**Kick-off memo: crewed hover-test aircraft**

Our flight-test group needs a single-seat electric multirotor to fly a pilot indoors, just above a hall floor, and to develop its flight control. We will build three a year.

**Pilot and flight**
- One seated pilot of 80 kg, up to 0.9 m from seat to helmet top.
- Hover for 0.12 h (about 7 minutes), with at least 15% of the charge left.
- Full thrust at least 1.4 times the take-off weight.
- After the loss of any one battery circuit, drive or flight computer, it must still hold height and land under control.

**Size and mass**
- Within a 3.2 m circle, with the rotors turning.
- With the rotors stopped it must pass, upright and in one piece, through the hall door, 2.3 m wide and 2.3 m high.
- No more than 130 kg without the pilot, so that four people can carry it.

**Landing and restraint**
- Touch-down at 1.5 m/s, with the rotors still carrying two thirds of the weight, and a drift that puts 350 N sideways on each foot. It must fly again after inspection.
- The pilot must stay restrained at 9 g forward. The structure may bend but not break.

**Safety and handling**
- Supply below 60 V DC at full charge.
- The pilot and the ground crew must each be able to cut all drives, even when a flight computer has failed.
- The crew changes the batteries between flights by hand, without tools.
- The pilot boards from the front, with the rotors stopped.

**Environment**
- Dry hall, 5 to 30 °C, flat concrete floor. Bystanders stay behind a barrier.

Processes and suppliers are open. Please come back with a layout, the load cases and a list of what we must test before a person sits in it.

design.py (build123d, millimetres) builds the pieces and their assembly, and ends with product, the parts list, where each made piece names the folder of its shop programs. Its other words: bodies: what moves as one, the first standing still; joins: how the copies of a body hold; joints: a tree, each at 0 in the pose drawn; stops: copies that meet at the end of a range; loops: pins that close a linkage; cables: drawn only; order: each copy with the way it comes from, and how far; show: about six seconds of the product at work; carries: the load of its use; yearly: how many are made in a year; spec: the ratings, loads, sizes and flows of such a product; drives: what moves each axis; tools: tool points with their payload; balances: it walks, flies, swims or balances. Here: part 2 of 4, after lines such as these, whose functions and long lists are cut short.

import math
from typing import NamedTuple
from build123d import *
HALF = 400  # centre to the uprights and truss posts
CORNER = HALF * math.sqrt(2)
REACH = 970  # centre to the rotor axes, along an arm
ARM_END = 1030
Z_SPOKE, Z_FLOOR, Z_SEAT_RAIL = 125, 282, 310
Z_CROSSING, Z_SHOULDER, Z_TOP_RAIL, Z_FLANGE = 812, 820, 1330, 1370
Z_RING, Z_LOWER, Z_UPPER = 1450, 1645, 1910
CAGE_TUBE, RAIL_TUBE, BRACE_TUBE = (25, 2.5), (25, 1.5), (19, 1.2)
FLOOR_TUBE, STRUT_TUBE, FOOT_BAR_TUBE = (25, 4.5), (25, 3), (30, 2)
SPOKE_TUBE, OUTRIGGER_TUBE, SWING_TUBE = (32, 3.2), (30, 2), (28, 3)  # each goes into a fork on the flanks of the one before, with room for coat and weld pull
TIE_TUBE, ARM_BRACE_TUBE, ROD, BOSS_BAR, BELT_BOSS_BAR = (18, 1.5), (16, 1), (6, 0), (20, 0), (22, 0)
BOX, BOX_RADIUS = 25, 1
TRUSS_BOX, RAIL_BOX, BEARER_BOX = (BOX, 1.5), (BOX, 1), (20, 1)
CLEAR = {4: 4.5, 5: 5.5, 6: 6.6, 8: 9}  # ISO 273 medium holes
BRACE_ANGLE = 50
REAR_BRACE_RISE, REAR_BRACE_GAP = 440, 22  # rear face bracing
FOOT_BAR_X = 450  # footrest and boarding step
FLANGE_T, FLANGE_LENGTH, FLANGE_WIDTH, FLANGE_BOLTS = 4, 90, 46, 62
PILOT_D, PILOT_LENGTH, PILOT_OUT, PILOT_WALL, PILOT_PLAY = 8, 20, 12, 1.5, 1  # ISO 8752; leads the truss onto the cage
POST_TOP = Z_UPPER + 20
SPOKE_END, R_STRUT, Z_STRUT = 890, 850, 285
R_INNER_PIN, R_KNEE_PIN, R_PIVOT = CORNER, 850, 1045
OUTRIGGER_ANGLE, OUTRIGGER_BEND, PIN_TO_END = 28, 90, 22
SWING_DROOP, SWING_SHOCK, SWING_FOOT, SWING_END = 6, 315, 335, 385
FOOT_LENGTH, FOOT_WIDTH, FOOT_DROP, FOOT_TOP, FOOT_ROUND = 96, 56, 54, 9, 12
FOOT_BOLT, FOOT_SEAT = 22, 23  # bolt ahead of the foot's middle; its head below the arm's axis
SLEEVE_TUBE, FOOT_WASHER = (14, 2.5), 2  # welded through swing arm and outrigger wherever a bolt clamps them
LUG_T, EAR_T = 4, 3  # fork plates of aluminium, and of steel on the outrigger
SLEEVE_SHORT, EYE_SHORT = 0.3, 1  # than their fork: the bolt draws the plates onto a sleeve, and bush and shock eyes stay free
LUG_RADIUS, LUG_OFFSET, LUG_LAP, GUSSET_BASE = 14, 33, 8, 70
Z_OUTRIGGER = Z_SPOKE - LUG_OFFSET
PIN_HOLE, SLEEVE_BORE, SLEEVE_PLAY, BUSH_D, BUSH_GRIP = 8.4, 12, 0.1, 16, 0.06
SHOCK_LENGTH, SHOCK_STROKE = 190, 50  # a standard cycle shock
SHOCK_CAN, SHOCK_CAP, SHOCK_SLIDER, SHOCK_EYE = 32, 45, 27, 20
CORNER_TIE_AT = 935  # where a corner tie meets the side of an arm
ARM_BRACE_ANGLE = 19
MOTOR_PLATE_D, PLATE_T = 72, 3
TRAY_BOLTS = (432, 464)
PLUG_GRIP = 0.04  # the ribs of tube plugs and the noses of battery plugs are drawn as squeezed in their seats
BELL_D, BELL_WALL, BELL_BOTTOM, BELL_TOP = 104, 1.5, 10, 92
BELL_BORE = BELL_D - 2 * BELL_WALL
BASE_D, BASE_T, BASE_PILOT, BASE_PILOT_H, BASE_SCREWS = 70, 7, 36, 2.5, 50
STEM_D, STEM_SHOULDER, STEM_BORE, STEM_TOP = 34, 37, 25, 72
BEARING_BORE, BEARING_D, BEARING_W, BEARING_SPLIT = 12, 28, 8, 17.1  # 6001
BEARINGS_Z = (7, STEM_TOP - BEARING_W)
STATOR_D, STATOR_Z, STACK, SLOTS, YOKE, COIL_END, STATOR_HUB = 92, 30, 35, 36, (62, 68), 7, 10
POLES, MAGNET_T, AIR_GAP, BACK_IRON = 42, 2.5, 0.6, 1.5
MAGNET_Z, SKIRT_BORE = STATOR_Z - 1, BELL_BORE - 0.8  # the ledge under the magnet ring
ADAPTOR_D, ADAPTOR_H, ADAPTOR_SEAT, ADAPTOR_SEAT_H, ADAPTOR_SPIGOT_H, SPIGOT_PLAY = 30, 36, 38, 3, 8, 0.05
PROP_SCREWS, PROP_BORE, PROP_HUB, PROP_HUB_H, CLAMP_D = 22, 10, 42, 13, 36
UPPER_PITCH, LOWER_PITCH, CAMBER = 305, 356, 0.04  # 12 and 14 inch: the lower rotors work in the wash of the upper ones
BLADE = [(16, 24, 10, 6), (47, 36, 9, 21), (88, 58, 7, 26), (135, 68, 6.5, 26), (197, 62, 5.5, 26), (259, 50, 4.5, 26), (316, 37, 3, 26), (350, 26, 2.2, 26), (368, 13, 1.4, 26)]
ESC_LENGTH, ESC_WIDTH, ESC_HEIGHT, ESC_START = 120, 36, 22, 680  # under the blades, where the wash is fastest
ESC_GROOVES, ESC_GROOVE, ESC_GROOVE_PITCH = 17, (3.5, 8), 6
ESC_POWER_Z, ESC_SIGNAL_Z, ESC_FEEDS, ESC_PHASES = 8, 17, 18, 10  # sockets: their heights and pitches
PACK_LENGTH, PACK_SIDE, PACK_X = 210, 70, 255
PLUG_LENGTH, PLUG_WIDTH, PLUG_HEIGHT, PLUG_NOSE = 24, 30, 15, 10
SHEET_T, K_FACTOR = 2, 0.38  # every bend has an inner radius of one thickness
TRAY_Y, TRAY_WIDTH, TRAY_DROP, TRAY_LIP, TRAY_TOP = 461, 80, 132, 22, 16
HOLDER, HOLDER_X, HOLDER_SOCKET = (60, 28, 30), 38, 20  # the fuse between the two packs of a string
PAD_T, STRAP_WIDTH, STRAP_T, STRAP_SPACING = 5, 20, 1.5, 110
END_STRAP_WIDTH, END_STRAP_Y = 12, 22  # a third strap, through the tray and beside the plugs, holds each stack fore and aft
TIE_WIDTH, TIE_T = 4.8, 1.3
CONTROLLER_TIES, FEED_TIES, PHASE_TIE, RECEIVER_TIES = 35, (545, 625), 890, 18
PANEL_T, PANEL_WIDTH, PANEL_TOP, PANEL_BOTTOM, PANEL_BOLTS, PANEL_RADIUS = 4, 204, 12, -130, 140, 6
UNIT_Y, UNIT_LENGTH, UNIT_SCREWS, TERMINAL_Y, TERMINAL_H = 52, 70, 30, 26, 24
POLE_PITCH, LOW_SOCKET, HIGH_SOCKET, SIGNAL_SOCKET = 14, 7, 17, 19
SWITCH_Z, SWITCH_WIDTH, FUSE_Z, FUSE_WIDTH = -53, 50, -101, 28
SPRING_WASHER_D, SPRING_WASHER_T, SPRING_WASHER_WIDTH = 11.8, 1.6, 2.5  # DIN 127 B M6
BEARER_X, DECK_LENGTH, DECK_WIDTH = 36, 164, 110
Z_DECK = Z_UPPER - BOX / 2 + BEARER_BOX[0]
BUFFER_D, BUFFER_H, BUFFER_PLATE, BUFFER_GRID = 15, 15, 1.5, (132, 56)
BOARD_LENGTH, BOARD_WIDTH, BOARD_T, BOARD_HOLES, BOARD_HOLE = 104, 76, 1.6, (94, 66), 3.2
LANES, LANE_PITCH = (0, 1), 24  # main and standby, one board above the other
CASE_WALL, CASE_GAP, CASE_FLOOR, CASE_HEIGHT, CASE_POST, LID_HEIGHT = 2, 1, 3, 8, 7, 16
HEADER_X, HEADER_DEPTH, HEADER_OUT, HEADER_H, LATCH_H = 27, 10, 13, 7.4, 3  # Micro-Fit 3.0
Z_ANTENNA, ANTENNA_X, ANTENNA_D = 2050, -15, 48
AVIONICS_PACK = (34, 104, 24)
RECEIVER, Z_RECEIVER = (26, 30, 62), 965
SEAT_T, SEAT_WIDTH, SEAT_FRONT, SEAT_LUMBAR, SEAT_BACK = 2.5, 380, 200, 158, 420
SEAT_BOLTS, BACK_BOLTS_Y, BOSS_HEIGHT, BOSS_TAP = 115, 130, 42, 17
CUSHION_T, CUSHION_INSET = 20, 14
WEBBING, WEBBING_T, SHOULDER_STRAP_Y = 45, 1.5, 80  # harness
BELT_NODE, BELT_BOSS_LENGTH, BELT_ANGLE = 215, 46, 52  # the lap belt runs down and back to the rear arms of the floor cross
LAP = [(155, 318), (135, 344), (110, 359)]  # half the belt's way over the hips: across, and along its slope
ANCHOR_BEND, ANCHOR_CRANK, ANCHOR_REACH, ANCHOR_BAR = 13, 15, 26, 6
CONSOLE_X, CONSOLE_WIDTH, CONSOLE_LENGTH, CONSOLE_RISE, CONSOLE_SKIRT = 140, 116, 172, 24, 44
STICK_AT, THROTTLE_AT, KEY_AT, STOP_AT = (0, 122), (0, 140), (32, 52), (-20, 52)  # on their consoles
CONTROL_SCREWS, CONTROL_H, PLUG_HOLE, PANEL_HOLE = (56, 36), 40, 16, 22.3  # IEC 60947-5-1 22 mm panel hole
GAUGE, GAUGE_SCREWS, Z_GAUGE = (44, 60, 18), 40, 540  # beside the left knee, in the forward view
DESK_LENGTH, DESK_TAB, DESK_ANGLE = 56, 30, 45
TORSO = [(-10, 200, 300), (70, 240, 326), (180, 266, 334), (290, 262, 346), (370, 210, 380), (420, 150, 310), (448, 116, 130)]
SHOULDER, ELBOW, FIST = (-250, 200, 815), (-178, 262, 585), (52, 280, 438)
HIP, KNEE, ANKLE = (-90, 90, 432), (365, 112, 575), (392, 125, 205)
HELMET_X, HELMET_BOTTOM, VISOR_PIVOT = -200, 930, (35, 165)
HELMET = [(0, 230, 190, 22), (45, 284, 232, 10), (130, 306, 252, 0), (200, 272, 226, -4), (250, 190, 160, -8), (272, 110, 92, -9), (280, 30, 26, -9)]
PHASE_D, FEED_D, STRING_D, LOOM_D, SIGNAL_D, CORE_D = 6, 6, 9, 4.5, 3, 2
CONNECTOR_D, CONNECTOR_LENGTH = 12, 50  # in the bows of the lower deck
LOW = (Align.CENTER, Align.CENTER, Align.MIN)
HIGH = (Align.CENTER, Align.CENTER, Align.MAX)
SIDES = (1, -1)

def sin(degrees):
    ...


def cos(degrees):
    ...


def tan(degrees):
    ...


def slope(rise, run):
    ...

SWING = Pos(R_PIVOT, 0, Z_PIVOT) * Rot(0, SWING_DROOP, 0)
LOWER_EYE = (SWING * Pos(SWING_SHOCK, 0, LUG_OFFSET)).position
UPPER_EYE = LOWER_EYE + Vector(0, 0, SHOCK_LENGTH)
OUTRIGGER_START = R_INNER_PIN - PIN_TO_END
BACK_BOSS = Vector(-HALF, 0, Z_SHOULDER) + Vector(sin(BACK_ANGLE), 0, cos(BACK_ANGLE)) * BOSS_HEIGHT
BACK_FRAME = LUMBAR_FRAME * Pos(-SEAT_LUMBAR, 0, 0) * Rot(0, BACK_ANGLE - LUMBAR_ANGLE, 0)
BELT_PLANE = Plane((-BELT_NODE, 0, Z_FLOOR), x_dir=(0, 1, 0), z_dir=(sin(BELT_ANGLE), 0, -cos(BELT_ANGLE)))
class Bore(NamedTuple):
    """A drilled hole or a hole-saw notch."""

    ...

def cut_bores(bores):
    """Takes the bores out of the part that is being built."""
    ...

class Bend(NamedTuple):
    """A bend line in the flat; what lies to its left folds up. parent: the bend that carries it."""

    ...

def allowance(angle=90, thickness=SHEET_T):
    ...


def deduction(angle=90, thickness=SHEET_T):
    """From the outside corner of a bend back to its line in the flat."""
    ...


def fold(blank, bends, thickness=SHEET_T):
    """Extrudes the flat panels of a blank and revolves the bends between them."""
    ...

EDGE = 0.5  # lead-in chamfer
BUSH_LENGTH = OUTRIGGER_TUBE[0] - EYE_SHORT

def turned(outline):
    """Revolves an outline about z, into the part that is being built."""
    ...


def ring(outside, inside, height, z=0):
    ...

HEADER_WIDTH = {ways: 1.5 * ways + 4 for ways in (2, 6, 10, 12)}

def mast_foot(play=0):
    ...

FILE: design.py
def make_stator_core():
    with BuildPart() as core:
        with BuildSketch():
            Circle(YOKE[1] / 2)
            with PolarLocations((YOKE[1] + STATOR_D) / 4 - 0.5, SLOTS):
                Rectangle((STATOR_D - YOKE[1]) / 2, 2.6)  # teeth
            with PolarLocations(STATOR_D / 2 - 0.7, SLOTS):
                Rectangle(1.2, 6)  # pole shoes
            Circle(YOKE[0] / 2, mode=Mode.SUBTRACT)
        extrude(amount=STACK)
        with BuildSketch():  # hub
            Circle(YOKE[0] / 2)
            with PolarLocations((STEM_D + YOKE[0]) / 4 + 1, 10):
                Circle(5.5, mode=Mode.SUBTRACT)  # air ways
            Circle(STEM_D / 2, mode=Mode.SUBTRACT)
        extrude(amount=STATOR_HUB)
    return core.part


def make_stator_winding():
    inner, outer = YOKE[1] / 2 + 0.5, STATOR_D / 2 - 1.6
    with BuildPart() as coil:
        with BuildSketch(Plane.YZ.offset(inner)):
            with Locations((0, STACK / 2)):
                SlotOverall(STACK + 2 * COIL_END, 5.6, rotation=90)
                Rectangle(2.7, STACK, mode=Mode.SUBTRACT)
        extrude(amount=outer - inner)
    with BuildPart() as winding:
        add(ring(2 * inner + 12, 2 * inner + 2, 2, -COIL_END - 1))  # phase connections under the coils
        with PolarLocations(0, SLOTS):
            add(coil.part)
    return winding.part


def make_magnet_ring():
    with BuildPart() as magnets:
        with BuildSketch():
            Circle(BELL_BORE / 2)
            Circle(BELL_BORE / 2 - BACK_IRON, mode=Mode.SUBTRACT)
            with PolarLocations(STATOR_D / 2 + AIR_GAP, POLES):
                Rectangle(MAGNET_T, 5.8, align=(Align.MIN, Align.CENTER))
        extrude(amount=STACK + 2 * (STATOR_Z - MAGNET_Z))
    return magnets.part


def make_bearing_inner():
    return ring(BEARING_SPLIT, BEARING_BORE, BEARING_W)


def make_bearing_outer():
    with BuildPart() as outer:
        add(ring(BEARING_D, BEARING_SPLIT + 0.6, BEARING_W))
        chamfer(outer.edges().filter_by(GeomType.CIRCLE).group_by(SortBy.RADIUS)[-1], 0.3)
    return outer.part


def make_propeller(pitch, spin):
    """spin: 1 lifts when it turns anticlockwise from above, -1 clockwise."""
    back = [(0, 0.06), (0.35, 0.34), (0.7, 0.5), (0.93, 0.33)]  # from the trailing edge: shares of chord and thickness
    foil = [*back, (1, 0), *[(share, -up) for share, up in reversed(back)]]
    with BuildPart() as blade:
        for radius, chord, thick, steepest in BLADE:
            angle = min(steepest, slope(pitch, 2 * math.pi * radius))
            with BuildSketch(Plane(Pos(radius, 0, PROP_HUB_H / 2) * Rot(spin * angle, 0, 0) * Plane.YZ.location)):
                with BuildLine():
                    skin = Spline(*[(spin * (share - 0.55) * chord, up * thick - CAMBER * chord * (2 * share - 1) ** 2) for share, up in foil])
                    Line(skin @ 1, skin @ 0)
                make_face()
        loft()
    with BuildPart() as propeller:
        Cylinder(PROP_HUB / 2, PROP_HUB_H, align=LOW)
        with PolarLocations(0, 2):
            add(blade.part)
        Cylinder(PROP_BORE / 2, PROP_HUB_H, align=LOW, mode=Mode.SUBTRACT)
        Cone(PROP_BORE / 2 + EDGE, PROP_BORE / 2, EDGE, align=LOW, mode=Mode.SUBTRACT)
        with PolarLocations(PROP_SCREWS / 2, 4, 45):
            Cylinder(CLEAR[4] / 2, PROP_HUB_H, align=LOW, mode=Mode.SUBTRACT)
    return propeller.part


def make_speed_controller():
    """Lies on z = 0; supply and signal sockets at -x, the three phase sockets at +x."""
    with BuildPart() as controller:
        Box(ESC_LENGTH, ESC_WIDTH, ESC_HEIGHT, align=LOW)
        fillet(controller.edges().filter_by(Axis.X), 2)
        with Locations((0, 0, ESC_HEIGHT)), GridLocations(ESC_GROOVE_PITCH, 0, ESC_GROOVES, 1):  # heat sink, open to the wash from above
            Box(ESC_GROOVE[0], ESC_WIDTH, ESC_GROOVE[1], align=HIGH, mode=Mode.SUBTRACT)
        with BuildSketch(Plane.YZ.offset(-ESC_LENGTH / 2)):
            with Locations((0, ESC_POWER_Z)), GridLocations(ESC_FEEDS, 0, 2, 1):
                Circle(FEED_D / 2 + 0.5)
            with Locations((0, ESC_SIGNAL_Z)):
                Rectangle(8, 4)
        extrude(amount=2, mode=Mode.SUBTRACT)
        with BuildSketch(Plane.YZ.offset(ESC_LENGTH / 2)):
            with Locations((0, ESC_POWER_Z)), GridLocations(ESC_PHASES, 0, 3, 1):
                Circle(PHASE_D / 2 + 0.5)
        extrude(amount=-2, mode=Mode.SUBTRACT)
    return controller.part


# ---------------------------------------------------------------- bought: supply and avionics


def plug_nose(grip=0):
    """The keyed outline of the battery plug, across x."""
    with BuildSketch(Plane.YZ) as nose:
        Rectangle(PLUG_WIDTH - 3 + grip, PLUG_HEIGHT - 3 + grip)
        chamfer(nose.vertices().group_by(Axis.X)[0], 3)
    return nose.sketch


def make_battery_pack():
    with BuildPart() as pack:
        Box(PACK_LENGTH, PACK_SIDE, PACK_SIDE)
        fillet(pack.edges(), 4)
        extrude(Pos(-PACK_LENGTH / 2, 0, 0) * plug_nose(), PLUG_NOSE, mode=Mode.SUBTRACT)
        with Locations((-PACK_LENGTH / 2, 0, 20)):  # balance socket
            Box(12, 20, 6, mode=Mode.SUBTRACT)
    return pack.part


def make_battery_plug():
    with BuildPart() as plug:
        with Locations((-PLUG_LENGTH / 2, 0, 0)):
            Box(PLUG_LENGTH, PLUG_WIDTH, PLUG_HEIGHT)
            fillet(plug.edges().filter_by(Axis.X), 3)
            with GridLocations(5, PLUG_WIDTH, 3, 2):  # finger grips
                Cylinder(1, PLUG_HEIGHT, mode=Mode.SUBTRACT)
        extrude(plug_nose(PLUG_GRIP), PLUG_NOSE - 1)
    return plug.part


def make_lead_connector():
    """Plug and socket, mated, on a string lead along z."""
    half = CONNECTOR_LENGTH / 2
    sleeve = [(STRING_D, half), (CONNECTOR_D - 1.5, half), (CONNECTOR_D, half - 6), (CONNECTOR_D, 0.5), (CONNECTOR_D - 1, 0)]
    with BuildPart() as connector:
        turned(sleeve + [(d, -z) for d, z in reversed(sleeve[:-1])])
    return connector.part


def power_unit(width, sockets, fins):
    """A potted block with a screw terminal at -x, cable sockets (y, z, d) at +x, and two tapped holes below."""
    with BuildPart() as unit:
        Box(UNIT_LENGTH, width, TERMINAL_H - 2, align=LOW)
        fillet(unit.edges().filter_by(Axis.Z), 2)
        with Locations((10, 0, TERMINAL_H - 2)):
            if fins:
                with GridLocations(6, 0, fins, 1):
                    Box(1.5, width - 4, 40, align=LOW)
            else:
                Box(42, width - 6, 10, align=LOW)  # lid over the fuses
        with Locations((TERMINAL_Y - UNIT_Y, 0, TERMINAL_H)):
            Cylinder(8, 4, align=HIGH)
            Cylinder(3, 11, align=HIGH, mode=Mode.SUBTRACT)
        with GridLocations(UNIT_SCREWS, 0, 2, 1):
            Cylinder(2, 8, align=LOW, mode=Mode.SUBTRACT)
        cut_bores([Bore((UNIT_LENGTH / 2, y, z), (-1, 0, 0), d + 1, 2) for y, z, d in sockets])
    return unit.part


def make_string_switch():
    """Takes both leads of a string and the two returns; its switched pole is the screw terminal."""
    pairs = [(side * POLE_PITCH / 2, z, d) for side in SIDES for z, d in ((LOW_SOCKET, STRING_D), (HIGH_SOCKET, FEED_D))]
    return power_unit(SWITCH_WIDTH, [*pairs, *[(side * SIGNAL_SOCKET, LOW_SOCKET, SIGNAL_D) for side in SIDES]], 8)


def make_branch_fuses():
    return power_unit(FUSE_WIDTH, [(side * POLE_PITCH / 2, HIGH_SOCKET, FEED_D) for side in SIDES], 0)


def make_string_fuse():
    """A closed holder with one cable socket in its end and one in its top."""
    length, width, height = HOLDER
    with BuildPart() as holder:
        Box(*HOLDER, align=LOW)
        fillet(holder.edges().filter_by(Axis.Z), 3)
        with Locations((-length / 5, 0, height)):  # lid over the fuse
            Box(length / 2, width - 6, 3, align=LOW)
        with GridLocations(UNIT_SCREWS, 0, 2, 1):
            Cylinder(2, 10, align=LOW, mode=Mode.SUBTRACT)
        cut_bores([Bore((length / 2, 0, HOLDER_SOCKET), (-1, 0, 0), STRING_D + 1, 2), Bore((length / 4, 0, height), (0, 0, -1), STRING_D + 1, 2)])
    return holder.part


def make_header(ways):
    """A side-entry socket; the board's edge is at x = 0."""
    with BuildPart() as header:
        with Locations((-HEADER_DEPTH / 2, 0, 0)):
            Box(HEADER_DEPTH, HEADER_WIDTH[ways], HEADER_H, align=LOW)
        with Locations((HEADER_OUT / 2, 0, HEADER_H / 2)):  # the loom's plug is drawn as one with it
            Box(HEADER_OUT, HEADER_WIDTH[ways] - 0.4, HEADER_H - 0.4)
        with BuildSketch(Plane.XZ):  # the plug's latch: a hook over the socket, and a lever for the thumb
            with Locations((0, HEADER_H - 0.2)):
                Polygon((-4, 0), (6, 0), (6, LATCH_H - 1.4), (HEADER_OUT - 1, LATCH_H - 1.4), (HEADER_OUT - 1, LATCH_H), (-2, LATCH_H), align=None)
        extrude(amount=2, both=True)
    return header.part


def rounded_block(size, radius):
    with BuildPart() as block:
        Box(*size, align=LOW)
        fillet(block.edges(), radius)
    return block.part


def make_receiver():
    with BuildPart() as receiver:
        Box(*RECEIVER)
        fillet(receiver.edges(), 3)
        with Locations((-5, 0, -RECEIVER[2] / 2)):  # stub aerial
            Cylinder(3, 16, align=HIGH)
    return receiver.part


Z_CASE = Z_DECK + SHEET_T + BUFFER_H
BOARD_TOPS = [Z_CASE + CASE_HEIGHT + BOARD_T + lane * LANE_PITCH for lane in LANES]
Z_LID_TOP = BOARD_TOPS[-1] + LID_HEIGHT
MAST = Z_ANTENNA - Z_LID_TOP


def make_antenna():
    foot = mast_foot()
    with BuildPart() as antenna:
        extrude(foot, 4)
        turned([(0, 4), (14, 4), (10, 7), (10, 14), (5, 16), (5, MAST - 12), (ANTENNA_D - 4, MAST - 12), (ANTENNA_D, MAST - 10), (ANTENNA_D, MAST - 5), (ANTENNA_D - 12, MAST), (0, MAST)])
        Cylinder(2, 9, align=LOW, mode=Mode.SUBTRACT)
    return antenna.part


def make_buffer_stud():
    with BuildPart() as plate:
        Cylinder(BUFFER_D / 2 - 0.3, BUFFER_PLATE, align=LOW)
        Cylinder(2, 10, align=HIGH)
        chamfer(plate.edges().sort_by(Axis.Z)[0], EDGE)
    return plate.part


def make_buffer_rubber():
    with BuildPart() as rubber:
        with Locations((0, 0, BUFFER_H / 2)):
            Cylinder(BUFFER_D / 2, BUFFER_H - 2 * BUFFER_PLATE)
    return rubber.part


def make_buffer_top():
    with BuildPart() as plate:
        add(Pos(0, 0, BUFFER_H) * Rot(180, 0, 0) * make_buffer_stud())
    return plate.part


# ---------------------------------------------------------------- bought: straps and ties, each a loop round x


def loop(corners, radius, thickness, width, buckle_at, buckle):
    with BuildPart() as band:
        with BuildSketch(Plane.YZ) as section:
            Polygon(*corners, align=None)
            inside = fillet(section.vertices(), radius)
            offset(amount=thickness)
            add(inside, mode=Mode.SUBTRACT)
        extrude(amount=width / 2, both=True)
        with Locations((0, *buckle_at)):
            Box(*buckle)
    return band.part


def cable_tie(corners, radius, head_at):
    return loop(corners, radius, TIE_T, TIE_WIDTH, head_at, (8, 8, 5))


def mirrored(half):
    return half + [(-y, z) for y, z in reversed(half)]


def make_controller_tie():
    return cable_tie(mirrored([(BOX / 2, -BOX), (ESC_WIDTH / 2, 0), (ESC_WIDTH / 2, ESC_HEIGHT)]), BOX_RADIUS, (0, -BOX - 3))


def make_box_tie(box, d, count):
    """Holds cables of diameter d side by side on a square tube."""
    return cable_tie(mirrored([(box / 2, -box / 2), (box / 2, box / 2), (count * d / 2, box / 2 + d + 0.4)]), BOX_RADIUS, (0, -box / 2 - 3))


def make_cage_tie():
    r = CAGE_TUBE[0] / 2
    return cable_tie(mirrored([(r + 0.05, -r), (r + 0.05, r + LOOM_D + 0.3)]), r, (0, -r - 3))


def make_receiver_tie():
    r = CAGE_TUBE[0] / 2
    return cable_tie(mirrored([(r * tan(22.5), -r), (r, -r * tan(22.5)), (RECEIVER[1] / 2, r), (RECEIVER[1] / 2, r + RECEIVER[0])]), 3, (0, -r - 3))


def make_battery_strap():
    top = SHEET_T + PAD_T + 2 * PACK_SIDE
    return loop(mirrored([(TRAY_WIDTH / 2, 0), (TRAY_WIDTH / 2, TRAY_LIP + 1), (PACK_SIDE / 2, PACK_SIDE - 10), (PACK_SIDE / 2, top)]), 4, STRAP_T, STRAP_WIDTH, (0, top + 2), (STRAP_WIDTH + 6, 12, 3))


def make_end_strap():
    """Lies over the two straps that run across the stack."""
    top = SHEET_T + PAD_T + 2 * PACK_SIDE + STRAP_T
    return loop(mirrored([(PACK_LENGTH / 2, -STRAP_T), (PACK_LENGTH / 2, top)]), 4, STRAP_T, END_STRAP_WIDTH, (0, top + 3), (END_STRAP_WIDTH + 6, 24, 6))


def make_avionics_strap():
    side, bottom = AVIONICS_PACK[0] / 2 + 0.1, -PAD_T - len(LANES) * AVIONICS_PACK[2]
    return loop(mirrored([(side, bottom), (side, SHEET_T)]), 0.1, STRAP_T, STRAP_WIDTH, (0, bottom - 2), (STRAP_WIDTH + 6, 12, 3))


def on_back(along, depth):
    """The (x, z) of a point that far up the seat back and that far in front of its pad."""
    point = (BACK_FRAME * Pos(-along, 0, SEAT_T + CUSHION_T + depth)).position
    return point.X, point.Z


# Each anchor lies on the end of a belt boss, with x toward its strap and its crank inward.
LAP_ANCHORS = [Plane((-BELT_NODE, side * (BELT_NODE + BELT_BOSS_LENGTH + SHEET_T), Z_FLOOR), x_dir=BELT_PLANE.y_dir, z_dir=(0, -side, 0)).location for side in SIDES]


def make_harness_anchor():
    """Its eye is cranked inward, toward the pull of the strap."""
    half = WEBBING / 2 + 5
    with BuildSketch() as blank:
        Polygon(*[(x, y) for y, x in mirrored([(10, -12), (half, 4), (half, ANCHOR_REACH + ANCHOR_BAR)])][::-1], align=None)
        fillet(blank.vertices(), 5)
        Circle(CLEAR[8] / 2, mode=Mode.SUBTRACT)
        with Locations((ANCHOR_REACH - 2.5, 0)):
            SlotCenterToCenter(WEBBING, 5, rotation=90, mode=Mode.SUBTRACT)
    return fold(blank.sketch, [Bend((ANCHOR_BEND, half), (ANCHOR_BEND, -half), ANCHOR_CRANK)])


def anchor_eye(anchor):
    """The middle of the bar that the webbing runs round; x points along the strap."""
    half, height = allowance(ANCHOR_CRANK) / 2, 2 * SHEET_T
    return anchor * Pos(ANCHOR_BEND - half, 0, height) * Rot(0, -ANCHOR_CRANK, 0) * Pos(ANCHOR_REACH + ANCHOR_BAR / 2 - ANCHOR_BEND - half, 0, SHEET_T / 2 - height)


def webbing(points):
    """The edge of a strap that passes the points."""
    with BuildSketch() as strap:
        with BuildLine():
            FilletPolyline(*points, radius=10)
            offset(amount=WEBBING_T / 2)
        make_face()
    return strap.sketch


def lap_belt():
    """From a loop round one anchor's bar, over the hips, to the other; it touches no edge on the way."""

    def flat(eye, x, z=0):
        return Vector(tuple(BELT_PLANE.to_local_coords((eye * Pos(x, 0, z)).position))[:2])

    eyes = [anchor_eye(anchor) for anchor in LAP_ANCHORS]
    first, last = [flat(eye, 0, (SHEET_T + WEBBING_T) / 2) for eye in eyes]
    band = webbing([first, *mirrored(LAP), last])
    with BuildSketch() as belt:
        add(band)
        for eye in eyes:
            with Locations(Plane(flat(eye, 0), x_dir=flat(eye, 1) - flat(eye, 0))):
                RectangleRounded(ANCHOR_BAR + 2 * WEBBING_T, SHEET_T + 2 * WEBBING_T, WEBBING_T)
                Rectangle(ANCHOR_BAR, SHEET_T, mode=Mode.SUBTRACT)
    return belt.sketch


def shoulder_strap(buckle):
    """Wraps the shoulder bar, and runs over shoulder and chest to the buckle."""
    bar = STRUT_TUBE[0] / 2
    wrap = Vector(-HALF, Z_SHOULDER) + Vector(-sin(45), cos(45)) * (bar + WEBBING_T / 2)
    chest = [on_back(along + 4, depth + 5) for along, depth, _ in TORSO[:1:-1]]
    band = webbing([wrap, on_back(TORSO[-1][0] + 4, 0), *chest, (buckle.X, buckle.Z)])
    with BuildSketch() as strap:
        add(band)
        with Locations((-HALF, Z_SHOULDER)):
            Circle(bar + WEBBING_T)
            Circle(bar, mode=Mode.SUBTRACT)
    return strap.sketch


def make_harness():
    buckle = BELT_PLANE.from_local_coords((0, LAP[-1][1], 0))
    belt, strap = lap_belt(), shoulder_strap(buckle)
    with BuildPart() as harness:
        extrude(BELT_PLANE * belt, WEBBING / 2, both=True)
        for side in SIDES:
            extrude(Plane.XZ.offset(side * SHOULDER_STRAP_Y) * strap, WEBBING / 2, both=True)
        with Locations(Plane(buckle, z_dir=BELT_PLANE.y_dir)):  # turn buckle
            Cylinder(WEBBING / 2 + 2, 14, align=LOW)
    return harness.part


# ---------------------------------------------------------------- bought: landing gear


def shock_eye(host):
    Cylinder(SHOCK_EYE / 2, host[0] - EYE_SHORT, rotation=(90, 0, 0))
    Cylinder(SLEEVE_BORE / 2, host[0], rotation=(90, 0, 0), mode=Mode.SUBTRACT)


def make_shock_can():
    """Hangs from its eye; the piston's room ends in a gland."""
    outside = [(0, 0), (16, 0), (16, -17), (SHOCK_CAP - 6, -18), (SHOCK_CAP, -22), (SHOCK_CAP, -44), (SHOCK_CAN, -50), (SHOCK_CAN, -100), (SHOCK_CAP, -104), (SHOCK_CAP, -118), (SHOCK_CAP - 6, -121)]
    inside = [(SHOCK_SLIDER + 0.2, -121), (SHOCK_SLIDER + 0.2, -110), (SHOCK_CAN - 2, -110), (SHOCK_CAN - 2, -102 + SHOCK_STROKE), (0, -102 + SHOCK_STROKE)]
    with BuildPart() as can:
        turned(outside + inside)
        shock_eye(OUTRIGGER_TUBE)
        with Locations((SHOCK_CAP / 2 + 2, 0, -111)):  # air valve
            Cylinder(4, 12, rotation=(0, 90, 0))
    return can.part


def make_shock_slider():
    piston = SHOCK_LENGTH - 110
    with BuildPart() as slider:
        turned([(0, 0), (16, 0), (16, 13), (SHOCK_SLIDER, 18), (SHOCK_SLIDER, piston), (SHOCK_CAN - 2.2, piston), (SHOCK_CAN - 2.2, piston + 8), (0, piston + 8)])
        shock_eye(SWING_TUBE)
    return slider.part


def make_foot():
    """A rubber saddle pad; its origin is on the axis of the tube."""
    with BuildPart() as foot:
        with Locations((0, 0, -FOOT_TOP)):
            Box(FOOT_LENGTH, FOOT_WIDTH, FOOT_DROP - FOOT_TOP, align=HIGH)
        fillet(foot.edges().group_by(Axis.Z)[0] + foot.edges().filter_by(Axis.Z), FOOT_ROUND)
        fillet(foot.edges().group_by(Axis.Z)[-1], 4)
        Cylinder(SWING_TUBE[0] / 2, FOOT_LENGTH, rotation=(0, 90, 0), mode=Mode.SUBTRACT)
        with Locations(Plane((FOOT_BOLT, 0, -FOOT_DROP), z_dir=(0, 0, -1))):
            CounterBoreHole(CLEAR[8] / 2, 9, FOOT_DROP - FOOT_SEAT)
        with Locations((FOOT_BOLT, 0)):
            Cylinder(SLEEVE_TUBE[0] / 2 + 2, FOOT_SEAT - FOOT_WASHER, align=HIGH, mode=Mode.SUBTRACT)
    return foot.part


def make_tube_plug(size, square):
    d, wall = size
    with BuildPart() as plug:
        for across, z, height, mode in [(d, 0, 4, Mode.ADD), (d - 2 * wall - 2, -12, 12, Mode.ADD), *[(d - 2 * wall + PLUG_GRIP, -z, 1, Mode.ADD) for z in (3, 7, 11)], (d - 2 * wall - 5, -12, 12, Mode.SUBTRACT)]:
            with BuildSketch(Plane.XY.offset(z)):
                if square:
                    RectangleRounded(across, across, 2)
                else:
                    Circle(across / 2)
            extrude(amount=height, mode=mode)
        chamfer(plug.edges().group_by(Axis.Z)[-1], 1.2)
    return plug.part


# ---------------------------------------------------------------- bought: controls

CONTROL_PIVOT = CONTROL_H - 10
CONTACTS, KEY_DEPTH, STOP_DEPTH = (10, 28), 45, 47  # pitches of the switches' terminals, and their depths under the console


def control_housing():
    with BuildPart() as housing:
        with BuildSketch():
            RectangleRounded(CONTROL_SCREWS[0] + 14, CONTROL_SCREWS[1] + 14, 7)
        extrude(amount=CONTROL_H)
        chamfer(housing.edges().group_by(Axis.Z)[-1], 4)
        with GridLocations(*CONTROL_SCREWS, 2, 2):
            Cylinder(2, 10, align=LOW, mode=Mode.SUBTRACT)
        Box(10, 6, 6, align=HIGH)  # socket
    return housing.part


def make_stick_base():
    with BuildPart() as base:
        add(control_housing())
        with Locations((0, 0, CONTROL_PIVOT)):
            Sphere(15.1, mode=Mode.SUBTRACT)
    return base.part


def make_stick_grip():
    with BuildPart() as grip:
        Sphere(15)
        turned([(0, 0), (10, 0), (10, 24), (34, 27), (34, 30), (25, 36), (30, 62), (28, 88), (32, 100), (26, 110), (0, 113)])
    return grip.part


def make_throttle_base():
    with BuildPart() as base:
        add(control_housing())
        with Locations((0, 0, CONTROL_PIVOT)):
            Cylinder(18.1, 12.2, rotation=(90, 0, 0), mode=Mode.SUBTRACT)
    return base.part


def make_throttle_lever():
    with BuildPart() as lever:
        with Locations((0, 0, 70)):
            Cylinder(13, 60, rotation=(90, 0, 0))
        fillet(lever.edges().filter_by(GeomType.CIRCLE), 5)
        Box(8, 6, 70, align=LOW)
        Cylinder(18, 12, rotation=(90, 0, 0))
    return lever.part


def make_battery_gauge():
    """Shows the weakest string's charge and the time left; lamp and sounder warn of a low string, a hot drive or a lost lane."""
    length, width, height = GAUGE
    with BuildPart() as gauge:
        with BuildSketch():
            RectangleRounded(length, width, 4)
        extrude(amount=height)
        chamfer(gauge.edges().group_by(Axis.Z)[-1], 1)
        with Locations((6, 0, height)):  # display
            Box(24, width - 10, 1, align=HIGH, mode=Mode.SUBTRACT)
        with Locations((-14, 16, height)):  # lamp
            Cylinder(4, 2, align=LOW)
        with Locations((-14, -14, height)), GridLocations(0, 4, 1, 5):  # sounder
            Box(8, 1.5, 2, align=HIGH, mode=Mode.SUBTRACT)
        with GridLocations(0, GAUGE_SCREWS, 1, 2):
            Cylinder(2, 10, align=LOW, mode=Mode.SUBTRACT)
        Box(6, 10, 6, align=HIGH)  # socket
    return gauge.part


def make_switch_nut():
    with BuildPart() as nut:
        add(ring(29, 22, 6, -SHEET_T - 6))
        with PolarLocations(14.8, 12):
            Cylinder(1.3, 20, mode=Mode.SUBTRACT)
    return nut.part


def make_stop_body():
    with BuildPart() as body:
        turned([(0, -13), (22, -13), (22, 0), (29.5, 0), (29.5, 10), (27.5, 11), (18.3, 11), (18.3, 5), (0, 5)])
    return body.part


def make_stop_head():
    with BuildPart() as head:
        turned([(0, 10), (18, 10), (18, 20), (40, 20), (40, 39), (0, 39)])
        fillet(head.edges().group_by(Axis.Z)[-1], 9)
    return head.part


def contact_block(top, bottom):
    """One contact for each lane."""
    with BuildPart() as contacts:
        with Locations((0, 0, top)):
            Box(30, 30, 6, align=HIGH)
            with GridLocations(CONTACTS[0], 0, len(LANES), 1):
                Box(9.7, 38, top - bottom, align=HIGH)
        with Locations((0, 0, bottom)), GridLocations(*CONTACTS, len(LANES), 2):  # sunk terminal screws
            Cylinder(3, 2, align=LOW, mode=Mode.SUBTRACT)
    return contacts.part


def make_key_body():
    with BuildPart() as body:
        turned([(0, -16), (22, -16), (22, 0), (30, 0), (30, 7.5), (27, 9), (19.3, 9), (19.3, 2), (0, 2)])
        with Locations((0, 11.5, 0)):  # lug in the panel's notch
            Box(3, 2.4, 1.6, align=HIGH)
    return body.part


def make_key_lock():
    with BuildPart() as lock:
        turned([(0, 2), (19, 2), (19, 10), (18, 10.5), (0, 10.5)])
        with BuildSketch(Plane.YZ):
            with Locations((0, 17)):
                Rectangle(8, 16)
            with Locations((0, 32)):
                RectangleRounded(24, 20, 7)
            with Locations((0, 37)):
                Circle(2.5, mode=Mode.SUBTRACT)
        extrude(amount=1, both=True)
    return lock.part




def limb(start, end, first, last, open_end=False):
    """A tapered limb with round ends, added to the part that is being built."""
    axis = Vector(end) - Vector(start)
    with BuildPart() as part:
        turned([(0, -first), (2 * first, -first), (2 * last, axis.length + last * (not open_end)), (0, axis.length + last * (not open_end))])
        fillet(part.edges().filter_by(GeomType.CIRCLE).sort_by(Axis.Z)[0], 0.85 * first)
        if not open_end:
            fillet(part.edges().filter_by(GeomType.CIRCLE).sort_by(Axis.Z)[-1], 0.85 * last)
    add(Plane(start, z_dir=axis).location * part.part)


def sided(point, side):
    return Vector(point[0], side * point[1], point[2])


def cuff(side):
    """Where the bare arm leaves the sleeve: z runs to the elbow, and the forearm bends toward x."""
    shoulder, elbow, fist = (sided(point, side) for point in (SHOULDER, ELBOW, FIST))
    down = (elbow - shoulder).normalized()
    return Plane(elbow - down * 60, x_dir=down.cross(fist - elbow).cross(down), z_dir=down)


def make_dummy_body():
    sole = Z_SPOKE + FOOT_BAR_TUBE[0] / 2
    with BuildPart() as shoe:
        with BuildSketch(Plane.XZ) as outline:
            Polygon((-75, 0), (195, 0), (195, 52), (50, 104), (-75, 104), align=None)
        extrude(amount=52, both=True)
        fillet(shoe.edges(), 20)
    with BuildPart() as body:
        for along, depth, width in TORSO:
            with BuildSketch(Plane(BACK_FRAME * Pos(-along, 0, SEAT_T + CUSHION_T + 1 + depth / 2) * Rot(0, -90, 0))):
                Ellipse(depth / 2, width / 2)
        loft()
        limb((HELMET_X - 50, 0, HELMET_BOTTOM - 70), (HELMET_X - 50, 0, HELMET_BOTTOM), 52, 48, open_end=True)
        for side in SIDES:
            limb(sided(SHOULDER, side), cuff(side).origin, 58, 50, open_end=True)
            limb(sided(HIP, side), sided(KNEE, side), 86, 64)
            limb(sided(KNEE, side), sided(ANKLE, side), 60, 46)
            add(Pos(ANKLE[0], side * ANKLE[1], sole) * shoe.part)
    return body.part


def make_dummy_arm():
    elbow, fist = (cuff(1).to_local_coords(Vector(point)) for point in (ELBOW, FIST))
    wrist = fist + (elbow - fist).normalized() * 25
    with BuildPart() as arm:
        Cylinder(38, elbow.Z, align=LOW)
        limb(elbow, wrist, 45, 26)
        limb(wrist, fist, 38, 36)
    return arm.part


def make_dummy_helmet():
    with BuildPart() as helmet:
        for z, length, width, shift in HELMET:
            with BuildSketch(Plane.XY.offset(z)), Locations((shift, 0)):
                Ellipse(length / 2, width / 2)
        loft()
        with BuildSketch(Plane.XY.offset(85)):  # eye port, down to the face
            with Locations((125, 0)):
                Rectangle(160, 300)
            Ellipse(118, 100, mode=Mode.SUBTRACT)
        extrude(amount=62, mode=Mode.SUBTRACT)
        with Locations((VISOR_PIVOT[0], 0, VISOR_PIVOT[1])):
            Cylinder(13, HELMET[3][2] + 18, rotation=(90, 0, 0))
    return helmet.part


# ---------------------------------------------------------------- fasteners

# Every through bolt has a lock nut and every terminal screw a spring washer; the other machine screws go in with threadlocker
CAP_HEADS = {4: (7, 3), 6: (10, 5), 8: (13, 6)}  # ISO 4762: head, key
BUTTON_HEADS = {4: (7.6, 2.2, 2.5), 6: (10.5, 3.3, 4), 8: (14, 4.4, 5)}  # ISO 7380: head, height, key
LOCK_NUTS = {4: (7, 3.2, 5), 6: (10, 5.2, 7), 8: (13, 6.8, 9.2)}


def hex_socket(key, top, depth):
    with BuildSketch(Plane.XY.offset(top)) as socket:
        RegularPolygon(key / 2, 6, major_radius=False)
    extrude(socket.sketch, -depth, mode=Mode.SUBTRACT)


def make_cap_screw(d, length):
    head, key = CAP_HEADS[d]
    with BuildPart() as screw:
        turned([(0, -length), (d - 1, -length), (d, 0.5 - length), (d, 0), (head, 0), (head, 0.9 * d), (0.9 * head, d), (0, d)])
        hex_socket(key, d, 0.55 * d)
    return screw.part


def make_button_screw(d, length):
    head, height, key = BUTTON_HEADS[d]
    with BuildPart() as screw:
        turned([(0, -length), (d - 1, -length), (d, 0.5 - length), (d, 0), (head, 0), (head, 0.15 * height), (0.88 * head, 0.5 * height), (0.45 * head, height), (0, height)])
        hex_socket(key, height, 0.6 * height)
    return screw.part


def make_tapping_screw(length):
    with BuildPart() as screw:
        turned([(0, -length), (0.6, -length), (2.9, 2.3 - length), (2.9, 0), (5.5, 0), (5.5, 1.4), (3.6, 2.4), (0, 2.4)])
        with Locations((0, 0, 2.4)), PolarLocations(0, 2, 0, 180):  # cross recess
            Box(3, 0.7, 1.3, align=HIGH, mode=Mode.SUBTRACT)
    return screw.part


def make_spring_washer():
    with BuildPart() as washer:
        add(ring(SPRING_WASHER_D, SPRING_WASHER_D - 2 * SPRING_WASHER_WIDTH, SPRING_WASHER_T))
        with Locations(Pos(SPRING_WASHER_D / 2, 0, SPRING_WASHER_T / 2) * Rot(30, 0, 0)):  # the split
            Box(SPRING_WASHER_D / 2, 0.4, 4 * SPRING_WASHER_T, mode=Mode.SUBTRACT)
    return washer.part


def make_pilot_pin():
    with BuildPart() as pin:
        Cylinder(PILOT_D / 2, PILOT_LENGTH, align=HIGH)
        chamfer(pin.edges().filter_by(GeomType.CIRCLE), 1.8, PILOT_WALL / 2)
        Cylinder(PILOT_D / 2 - PILOT_WALL, PILOT_LENGTH, align=HIGH, mode=Mode.SUBTRACT)
        with Locations((0, -PILOT_D / 2, 0)):  # the slot
            Box(1, PILOT_D, PILOT_LENGTH, align=HIGH, mode=Mode.SUBTRACT)
    return pin.part


def make_lock_nut(d):
    flats, hexagon, height = LOCK_NUTS[d]
    with BuildPart() as nut:
        with BuildSketch():
            RegularPolygon(flats / 2, 6, major_radius=False)
        extrude(amount=hexagon)
        with Locations((0, 0, hexagon)):
            Cone(0.47 * flats, 0.4 * flats, height - hexagon, align=LOW)
        Cylinder(d / 2, height, align=LOW, mode=Mode.SUBTRACT)
    return nut.part


# ---------------------------------------------------------------- where the copies go, in the order in which they are fitted

PLACES, ORDER, JOINS = {}, [], []
BODIES, JOINTS, STOPS, LOOPS, DRIVES = {"frame": []}, [], [], [], []
UP, DOWN = (0, 0, 1), (0, 0, -1)
FLIP, STAND = Rot(180, 0, 0), Rot(0, -90, 0)
QUARTERS = [Rot(0, 0, 90 * k) for k in range(4)]
HALVES = QUARTERS[::2]
DIAGONALS = [quarter * Rot(0, 0, 45) for quarter in QUARTERS]
DECKS = (Z_UPPER, Z_LOWER)
ARMS = {z: [(quarter * Pos(0, side * HALF, z), side) for quarter in QUARTERS for side in (-1, 1)] for z in DECKS}
PURPLE_ROTORS = (9, 14, 15)
BLADE_ANGLES = (15, -20, 10, -15, 20, -5, 25, -10)


def point(frame, *local):
    return tuple((frame * Pos(*local)).position)


def heading(frame, *local):
    return tuple((frame * Pos(*local)).position - frame.position)


def along(start, end, up=UP):
    """x runs from start to end, and z is as near to up as it can be."""
    x = (Vector(end) - Vector(start)).normalized()
    return Plane(start, x_dir=x, z_dir=Vector(up) - x * x.dot(Vector(up))).location


def note(piece, place):
    PLACES.setdefault(piece, []).append(place)
    return f"{piece}-{len(PLACES[piece])}"


def fit(steps, piece, places, way=None, travel=80, own=UP, then=(), **how):
    """Notes copies and their steps. They come from way, or else each from its own direction; then: further moves outward."""
    names, batches = [note(piece, place) for place in places], {}
    for name, place in zip(names, places):
        batches.setdefault(None if how else tuple(round(v, 6) for v in way or heading(place, *own)), []).append(name)
    for direction, batch in batches.items():
        way_in = {"path": [tuple(Vector(direction) * travel), *then]} if then else {"from": direction, "travel": travel}
        steps.append({"put": batch, **(how or way_in)})
    return names

def fit_unit(steps, parts, way, travel=80):
    """The parts of one bought unit go in together."""
    names = [note(piece, place) for piece, place in parts.items()]
    steps.append({"put": names, "from": way, "travel": travel})
    return names


def fit_group(steps, name, built, **how):
    steps += [{"group": name, "steps": built}, {"put": ["@" + name], **how}]


def join(kind, firsts, *others):
    """Joins each of firsts to the copy at the same position in each other list; a short list repeats."""
    JOINS.extend([first, other[k % len(other)], kind] for other in others for k, first in enumerate(firsts))


def twice(names):
    return [name for name in names for _ in SIDES]


def shifted(names, by=1):
    return names[by:] + names[:by]


def cheeks(frames, host, thickness=LUG_T):
    """Two plates on each frame, one on either flank of the tube host."""
    return [frame * Pos(0, y, 0) * Rot(90, 0, 0) for frame in frames for y in (-host[0] / 2, host[0] / 2 + thickness)]


def bolt_circle(frame, d):
    return [frame * spot for spot in PolarLocations(d / 2, 4, 45)]


def bolt_grid(frame, spacing):
    return [frame * spot for spot in GridLocations(*spacing, 2, 2)]


CONSOLES = [Pos(CONSOLE_X, side * HALF, Z_SEAT_RAIL + CONSOLE_RISE) * Rot(0, 0, 90 + side * 90) for side in (-1, 1)]
DESK = DIAGONALS[0] * Pos(CORNER - CAGE_TUBE[0] / 2, 0, Z_GAUGE) * Rot(0, -DESK_ANGLE, 0) * Pos(-deduction(90 - DESK_ANGLE), 0, 0)
GAUGE_PLACE = DESK * Pos(GAUGE[0] / 2 - DESK_LENGTH, 0, SHEET_T)


def weld_cage():
    """TIG welded in a jig, from the spokes up, then coated."""
    centre, lift = (0, 0, Z_SPOKE), Z_FLANGE
    long = fit(ORDER, "Long spoke", [DIAGONALS[0] * Pos(*centre)], UP)
    short = fit(ORDER, "Half spoke", [d * Pos(*centre) for d in DIAGONALS[1::2]], own=(1, 0, 0))
    spokes = [long[0], short[0], long[0], short[1]]
    join("weld", short, long)
    step = along(*[(FOOT_BAR_X, -side * FOOT_BAR_X, Z_SPOKE) for side in SIDES], (1, 0, 0))
    join("weld", fit(ORDER, "Foot bar", [step], (1, 0, 0), HALF), long, short[1:])
    king = fit(ORDER, "King post", [DIAGONALS[0] * Pos(*centre) * STAND], UP)
    join("weld", long + short, king)
    uprights = fit(ORDER, "Upright", [d * Pos(CORNER, 0, Z_SPOKE) * STAND for d in DIAGONALS], UP)
    join("weld", uprights, spokes)
    struts = [d * along((CORNER, 0, Z_STRUT), (R_STRUT, 0, Z_SPOKE)) for d in DIAGONALS]
    join("weld", fit(ORDER, "Leg strut", struts[::3], travel=HALF), uprights[::3], spokes[::3])
    join("weld", fit(ORDER, "Rear strut", struts[1:3], travel=HALF), uprights[1:3], spokes[1:3])
    join("weld", fit(ORDER, "Lug", cheeks([d * Pos(R_INNER_PIN, 0, Z_OUTRIGGER) for d in DIAGONALS], SPOKE_TUBE), DOWN), twice(spokes))
    join("weld", fit(ORDER, "Knee plate", cheeks([d * Pos(R_KNEE_PIN, 0, Z_OUTRIGGER) for d in DIAGONALS], SPOKE_TUBE), DOWN), twice(spokes))
    floor = []
    diagonal = fit(floor, "Floor diagonal", [DIAGONALS[0] * Pos(-CORNER, 0, Z_FLOOR)])
    halves = fit(floor, "Floor half", [d * Pos(0, 0, Z_FLOOR) for d in DIAGONALS[1::2]], own=(1, 0, 0))
    fit_group(ORDER, "floor cross", floor, **{"from": UP, "travel": lift})
    join("weld", uprights[::2] + king, diagonal)
    join("weld", halves, diagonal, king, uprights[1::2])
    bosses = fit(ORDER, "Pan boss", [d * Pos(SEAT_BOLTS / cos(45), 0, Z_FLOOR) for d in DIAGONALS], UP)
    join("weld", bosses, [diagonal[0], halves[0], diagonal[0], halves[1]])
    nodes, rear_arms = [Vector(-BELT_NODE, side * BELT_NODE, Z_FLOOR) for side in SIDES], [halves[0], diagonal[0]]
    join("weld", rear_arms, fit(ORDER, "Belt bar", [along(*nodes, (-1, 0, 0))], (-1, 0, 0), HALF))
    join("weld", fit(ORDER, "Belt boss", [along(node, node + Vector(0, node.Y, 0), (-1, 0, 0)) for node in nodes], own=(1, 0, 0)), rear_arms)

    def rails(z, faces):
        names = fit(ORDER, "Cage rail", [QUARTERS[k] * Pos(-HALF, -HALF, z) for k in faces], UP, lift)
        join("weld", names, [uprights[k - 2] for k in faces], [uprights[k - 1] for k in faces])
        return names

    def rear_braces(way):
        ends = [((-HALF, side * REAR_BRACE_GAP, Z_SHOULDER), (-HALF, side * HALF, Z_SHOULDER + way * REAR_BRACE_RISE)) for side in SIDES]
        return fit(ORDER, "Rear brace", [along(*pair, (0, 0, way)) for pair in ends], UP, lift)

    seat_rails = rails(Z_SEAT_RAIL, (0, 2))
    rails(Z_SEAT_RAIL, (3,))
    for piece, console, rail in zip(("Stick console", "Throttle console"), CONSOLES, seat_rails):
        join("weld", fit(ORDER, piece, [console * Rot(0, 180, 0)], path=[heading(console, 0, 10, 0), (0, 0, lift)]), [rail])
    join("weld", fit(ORDER, "Stop guard", [CONSOLES[1] * Pos(*STOP_AT) * STAND], UP), ["Throttle console-1"])
    crossings = [Pos(0, side * HALF, Z_CROSSING) for side in SIDES]
    lower = fit(ORDER, "Half brace", [at * Rot(0, 180 - BRACE_ANGLE, 0) for at in crossings], UP, lift)
    below = rear_braces(-1)
    bar = fit(ORDER, "Shoulder bar", [QUARTERS[3] * Pos(-HALF, -HALF, Z_SHOULDER)], UP, lift)
    join("weld", uprights[1:3], bar)
    join("weld", below + rear_braces(1), bar, uprights[1:3])
    whole = fit(ORDER, "Side brace", [at * Rot(0, BRACE_ANGLE, 0) * Pos(-HALF / cos(BRACE_ANGLE), 0, 0) for at in crossings], UP, lift)
    upper = fit(ORDER, "Half brace", [at * Rot(0, -BRACE_ANGLE, 0) for at in crossings], UP, lift)
    join("weld", lower + whole, uprights[1:3])
    join("weld", upper + whole, uprights[::3])
    join("weld", lower + upper, whole)
    join("weld", fit(ORDER, "Seat boss", [Pos(0, side * BACK_BOLTS_Y, 0) * along((-HALF, 0, Z_SHOULDER), BACK_BOSS, (0, 1, 0)) for side in SIDES], own=(1, 0, 0)), bar)
    join("weld", fit(ORDER, "Gauge bracket", [DESK], (-1, -1, 0)), uprights[:1])
    rails(Z_TOP_RAIL, (0, 2))
    rails(Z_TOP_RAIL, (1, 3))
    join("weld", fit(ORDER, "Cage flange", [d * Pos(CORNER, 0, Z_FLANGE - FLANGE_T) for d in DIAGONALS], UP), uprights)


def swing_angle(shock_length):
    """The angle at the pivot between the shock's two eyes."""
    low, high = (LOWER_EYE - SWING.position).length, (UPPER_EYE - SWING.position).length
    return math.degrees(math.acos((low**2 + high**2 - shock_length**2) / (2 * low * high)))


SWING_RANGE = swing_angle(SHOCK_LENGTH) - swing_angle(SHOCK_LENGTH - SHOCK_STROKE)
SHOCK_TILT = (UPPER_EYE - (SWING * Rot(0, -SWING_RANGE, 0) * Pos(SWING_SHOCK, 0, LUG_OFFSET)).position).get_angle(Vector(UP))


def fit_leg(n, leg, spoke):
    """The foot pushes the shock, and the shock bends the tempered outrigger, which also carries the swing arm's pivot.

    A touch-down at 1.5 m/s, with the rotors still lifting two thirds of the weight, takes 68 of the 77 under the knees, with 1400 N on a foot.
    """
    inner, knee, pivot, top, bottom = (leg * Pos(*at) * Rot(90, 0, 0) for at in ((R_INNER_PIN, 0, Z_OUTRIGGER), (R_KNEE_PIN, 0, Z_OUTRIGGER), SWING.position, UPPER_EYE, LOWER_EYE))
    end_on, rising = Rot(0, 90, 0), Rot(0, -OUTRIGGER_ANGLE, 0)

    def bolts(host, plate, *pins):
        seat = Pos(0, 0, host[0] / 2 + plate)
        return fit(ORDER, "Leg bolt", [pin * seat for pin in pins], travel=60) + fit(ORDER, "Lock nut M8", [pin * FLIP * seat for pin in pins], travel=25)

    join("press", fit(ORDER, "Leg plug", [leg * Pos(SPOKE_END, 0, Z_SPOKE) * end_on], travel=200), [spoke])
    steps, tail, tip = [], leg * Pos(OUTRIGGER_START, 0, Z_OUTRIGGER), leg * Pos(*UPPER_EYE) * rising
    outrigger = fit(steps, "Outrigger", [tail])
    join("weld", fit(steps, "Outrigger sleeve", [pin * STAND for pin in (inner, knee)], own=(1, 0, 0), travel=40), outrigger)
    join("weld", fit(steps, "Outrigger lug", cheeks([tip], OUTRIGGER_TUBE, EAR_T), own=(0, -1, 0)), outrigger)
    join("weld", fit(steps, "Pivot ear", cheeks([leg * Pos(SWING.position) * rising], OUTRIGGER_TUBE, EAR_T), own=(0, -1, 0)), outrigger)
    join("press", fit(steps, "Outrigger plug", [tip * Pos(PIN_TO_END, 0, LUG_OFFSET) * end_on, tail * STAND]), outrigger)
    fit_group(ORDER, f"outrigger {n}", steps, path=[(0, 0, -45), heading(leg, 1000, 0, 0)])
    bolts(SPOKE_TUBE, LUG_T, inner, knee)

    steps, swing = [], leg * SWING
    arm = fit(steps, "Swing arm", [swing])
    welded = fit(steps, "Foot sleeve", [swing * Pos(SWING_FOOT + FOOT_BOLT, 0, 0) * STAND], own=(1, 0, 0))
    welded += fit(steps, "Lug", cheeks([swing * Pos(SWING_SHOCK, 0, LUG_OFFSET) * Rot(0, 180, 0)], SWING_TUBE), own=(0, -1, 0))
    join("weld", welded, arm)
    pressed = fit(steps, "Pivot bush", [pivot * Pos(0, 0, -BUSH_LENGTH / 2)], own=DOWN) + fit(steps, "Swing arm plug", [swing * Pos(SWING_END, 0, 0) * end_on])
    join("press", pressed, arm)
    foot = fit(steps, "Foot", [swing * Pos(SWING_FOOT, 0, 0)], own=DOWN)
    foot += fit(steps, "Leg bolt", [swing * Pos(SWING_FOOT + FOOT_BOLT, 0, -FOOT_SEAT) * FLIP], travel=100)
    foot += fit(steps, "Lock nut M8", [swing * Pos(SWING_FOOT + FOOT_BOLT, 0, SWING_TUBE[0] / 2)])
    fit(steps, "Pin sleeve", [pivot], travel=40)
    fit_group(ORDER, f"swing arm {n}", steps, **{"from": heading(leg, 1, 0, 0), "travel": HALF})
    bolts(OUTRIGGER_TUBE, EAR_T, pivot)

    steps = []
    can, slider = fit_unit(steps, {"Shock can": leg * Pos(*UPPER_EYE), "Shock slider": leg * Pos(*LOWER_EYE)}, UP)
    fit(steps, "Pin sleeve", [top], travel=40)
    lower_pin = fit(steps, "Short pin sleeve", [bottom], travel=40)
    fit_group(ORDER, f"shock {n}", steps, **{"from": heading(leg, 1, 0, 0.2), "travel": 150})
    bolts(OUTRIGGER_TUBE, EAR_T, top)
    lower_pin += bolts(SWING_TUBE, LUG_T, bottom)

    axis = heading(leg, 0, -1, 0)
    BODIES.update({f"swing arm {n}": arm + welded + pressed + foot + lower_pin, f"shock can {n}": [can], f"shock slider {n}": [slider]})
    JOINTS.extend([
        {"name": f"leg {n}", "type": "hinge", "on": "frame", "moves": f"swing arm {n}", "at": point(leg, *SWING.position), "axis": axis, "range": [0, SWING_RANGE], "holds_by": "load"},  # the floor pushes it up, and the shock's gas back to its stop
        {"name": f"shock tilt {n}", "type": "hinge", "on": "frame", "moves": f"shock can {n}", "at": point(leg, *UPPER_EYE), "axis": axis, "range": [-SHOCK_TILT, 0]},
        {"name": f"shock {n}", "type": "slide", "on": f"shock can {n}", "moves": f"shock slider {n}", "at": point(leg, *LOWER_EYE), "axis": UP, "range": [0, SHOCK_STROKE], "holds_by": [can, slider]},
    ])
    LOOPS.append({"between": [f"shock slider {n}", f"swing arm {n}"], "at": point(leg, *LOWER_EYE), "axis": axis})
    STOPS.extend({"joint": f"leg {n}", "at": end, "between": [can, slider]} for end in (0, SWING_RANGE))


def weld_truss():
    """TIG welded in a jig, coated, then hoisted onto the cage. Gives the rails and arms of each deck."""
    steps = []
    posts = fit(steps, "Truss post", [q * Pos(HALF, HALF, Z_FLANGE + FLANGE_T) * STAND for q in QUARTERS], UP)
    join("weld", fit(steps, "Truss flange", [d * Pos(CORNER, 0, Z_FLANGE) for d in DIAGONALS], DOWN), posts)
    ring_ties = fit(steps, "Straight tie", [q * Pos(0, -HALF, Z_RING) for q in QUARTERS], own=(0, -1, 0))
    join("weld", ring_ties, shifted(posts, 2), shifted(posts, 3))
    rails, arms, rims = {}, {}, {}
    for z in (Z_LOWER, Z_UPPER):
        rails[z] = [fit(steps, "End rail" if k % 2 else "Side rail", [q * Pos(0, -HALF, z)], own=(0, -1, 0))[0] for k, q in enumerate(QUARTERS)]
        join("weld", rails[z], shifted(posts, 2), shifted(posts, 3))
        arms[z] = fit(steps, "Rotor arm", [arm for arm, _ in ARMS[z]], own=(1, 0, 0))
        join("weld", arms[z], shifted(twice(posts), -1))
        join("weld", fit(steps, "Crush sleeve", [half * Pos(HALF, end * PANEL_BOLTS / 2, z) for half in HALVES for end in SIDES], own=(1, 0, 0)), twice(rails[z][1::2]))
        for k in (2, 3, 6, 7):  # the arms that carry the trays
            arm, side = ARMS[z][k]
            join("weld", fit(steps, "Crush sleeve", [arm * Pos(x, 0, 0) * Rot(0, 0, 90 * side) for x in TRAY_BOLTS], own=(1, 0, 0), travel=40), [arms[z][k]])
        straight = fit(steps, "Straight tie", [q * Pos(REACH, 0, z) * Rot(0, 0, 90) for q in QUARTERS], UP)
        join("weld", twice(straight), arms[z])
        corner = fit(steps, "Corner tie", [d * Pos((CORNER_TIE_AT + HALF + BOX / 2) * cos(45), 0, z) * Rot(0, 0, 90) for d in DIAGONALS], UP)
        join("weld", twice(corner), shifted(arms[z]))
        join("weld", fit(steps, "Motor plate", [arm * Pos(REACH, 0, BOX / 2) for arm, _ in ARMS[z]], UP), arms[z])  # stitches, clear of the screw heads
        rims[z] = straight + corner
    braces = [arm * Pos(HALF + BOX / 2, 0, Z_RING - Z_LOWER) * Rot(0, -ARM_BRACE_ANGLE, 0) * Rot(90, 0, 0) for arm, _ in ARMS[Z_LOWER]]
    join("weld", fit(steps, "Arm brace", braces), arms[Z_LOWER], shifted(twice(posts), -1))
    flank = (TIE_TUBE[0] + ROD[0]) / 2
    middles = [place * Pos(0, -flank, 0) * STAND for place in PLACES["Straight tie"][4:8] + PLACES["Corner tie"][:4]]
    join("weld", fit(steps, "Rim rod", middles, own=(0, -1, 0)), rims[Z_LOWER], rims[Z_UPPER])
    join("weld", fit(steps, "Ring rod", [q * Pos(0, -HALF, Z_RING) * STAND for q in QUARTERS], own=(0, -1, 0), travel=700), ring_ties, rails[Z_LOWER])
    bearers = fit(steps, "Deck bearer", [Pos(side * BEARER_X, 0, Z_DECK - BEARER_BOX[0] / 2) * Rot(0, 0, 90) for side in SIDES], UP)
    join("weld", twice(bearers), rails[Z_UPPER][::2])
    join("weld", bearers, fit(steps, "Avionics deck", [Pos(0, 0, Z_DECK)]))
    for z in DECKS:
        join("press", fit(steps, "Truss plug", [arm * Pos(ARM_END, 0, 0) * Rot(0, 90, 0) for arm, _ in ARMS[z]]), arms[z])
    join("press", fit(steps, "Truss plug", [q * Pos(HALF, HALF, POST_TOP) for q in QUARTERS]), posts)
    pilots = fit(ORDER, "Pilot pin", [d * Pos(CORNER, 0, Z_FLANGE + PILOT_OUT) for d in DIAGONALS], UP)
    join("press", pilots, [f"Cage flange-{n}" for n in range(1, 5)])
    fit_group(ORDER, "truss", steps, **{"from": UP, "travel": 100})
    bolts = [d * Pos(CORNER + side * FLANGE_BOLTS / 2, 0, Z_FLANGE) for d in DIAGONALS for side in SIDES]
    fit(ORDER, "Flange bolt", [at * Pos(0, 0, FLANGE_T) for at in bolts], travel=30)
    for at, side in zip(bolts, 4 * SIDES):
        fit(ORDER, "Lock nut M8", [at * FLIP * Pos(0, 0, FLANGE_T)], travel=16, then=[heading(at, side * 200, 0, -100)])
    return rails, arms


def fit_rotor(n, arm, deck, spin):
    """One outrunner, which gets its propeller on the bench. spin: 1 anticlockwise from above."""
    motor = arm * Pos(REACH, 0, BOX / 2 + PLATE_T)
    rotor = Pos(motor.position) * Rot(0, 0, BLADE_ANGLES[n % 8] * spin)
    colour = "Purple bell" if n in PURPLE_ROTORS else "Bell"
    core, magnets = note("Stator core", motor * Pos(0, 0, STATOR_Z)), note("Magnet ring", rotor * Pos(0, 0, MAGNET_Z))
    fixed = [note("Motor base", motor), core, note("Stator winding", motor * Pos(0, 0, STATOR_Z)), *(note("Bearing outer ring", motor * Pos(0, 0, z)) for z in BEARINGS_Z)]
    turning = [*(note(piece, rotor) for piece in (f"{colour} cap", f"{colour} sleeve", "Motor shaft")), magnets, *(note("Bearing inner ring", motor * Pos(0, 0, z)) for z in BEARINGS_Z)]
    steps = [{"put": fixed + turning, "from": UP, "travel": 80}]
    seat = rotor * Pos(0, 0, BELL_TOP + ADAPTOR_H)
    turning += fit(steps, "Propeller adaptor", [rotor * Pos(0, 0, BELL_TOP)], UP, 30)
    turning += fit(steps, f"{deck} propeller {'CCW' if spin > 0 else 'CW'}", [seat], UP, 30)
    turning += fit(steps, "Propeller clamp", [seat * Pos(0, 0, PROP_HUB_H)], UP, 30)
    turning += fit(steps, "Propeller screw", bolt_circle(seat * Pos(0, 0, PROP_HUB_H + PLATE_T), PROP_SCREWS))
    fit_group(ORDER, f"motor {n}", steps, path=[(0, 0, 10), heading(arm, 450, 0, 0)])
    fit(ORDER, "Motor screw", bolt_circle(motor * Pos(0, 0, -PLATE_T) * FLIP, BASE_SCREWS), travel=50)

    # Thrust: clamp, four screws, cap, shaft, lower bearing, base. Torque: magnets, sleeve, cap, adaptor.
    # At 5200 rpm and 7.7 N m an upper rotor lifts about 222 N and a lower one 151 N, over 1.5 times the take-off weight in all.
    # Hover takes about 4200 rpm and 5 N m, 70 % of the rated torque.
    BODIES[f"rotor {n}"] = turning
    JOINTS.append({"name": f"rotor {n}", "type": "hinge", "on": "frame", "moves": f"rotor {n}", "at": point(motor, 0, 0, STATOR_Z), "axis": (0, 0, spin)})
    DRIVES.append({"joint": f"rotor {n}", "by": [core, magnets], "rated": 7, "peak": 9.5, "speed": 31200, "brake": False})  # direct drive, 0.06 N m/A: 120 A, 160 A peak


def fit_controller(arm, side, tube):
    face = arm * Pos(ESC_START + ESC_LENGTH / 2, side * BOX / 2, 0) * Rot(-90 * side, 0, 0)
    controller = fit(ORDER, "Speed controller", [face], UP, 50)
    join("tie", fit(ORDER, "Controller tie", [face * Pos(end * CONTROLLER_TIES, 0, 0) for end in SIDES], in_place="tied"), controller, [tube])
    wires = [arm * Pos(PHASE_TIE, 0, 0), *[arm * Pos(x, 0, 0) * Rot(-90 * side, 0, 0) for x in FEED_TIES]]
    join("tie", fit(ORDER, "Wire tie", wires, in_place="tied"), [tube])
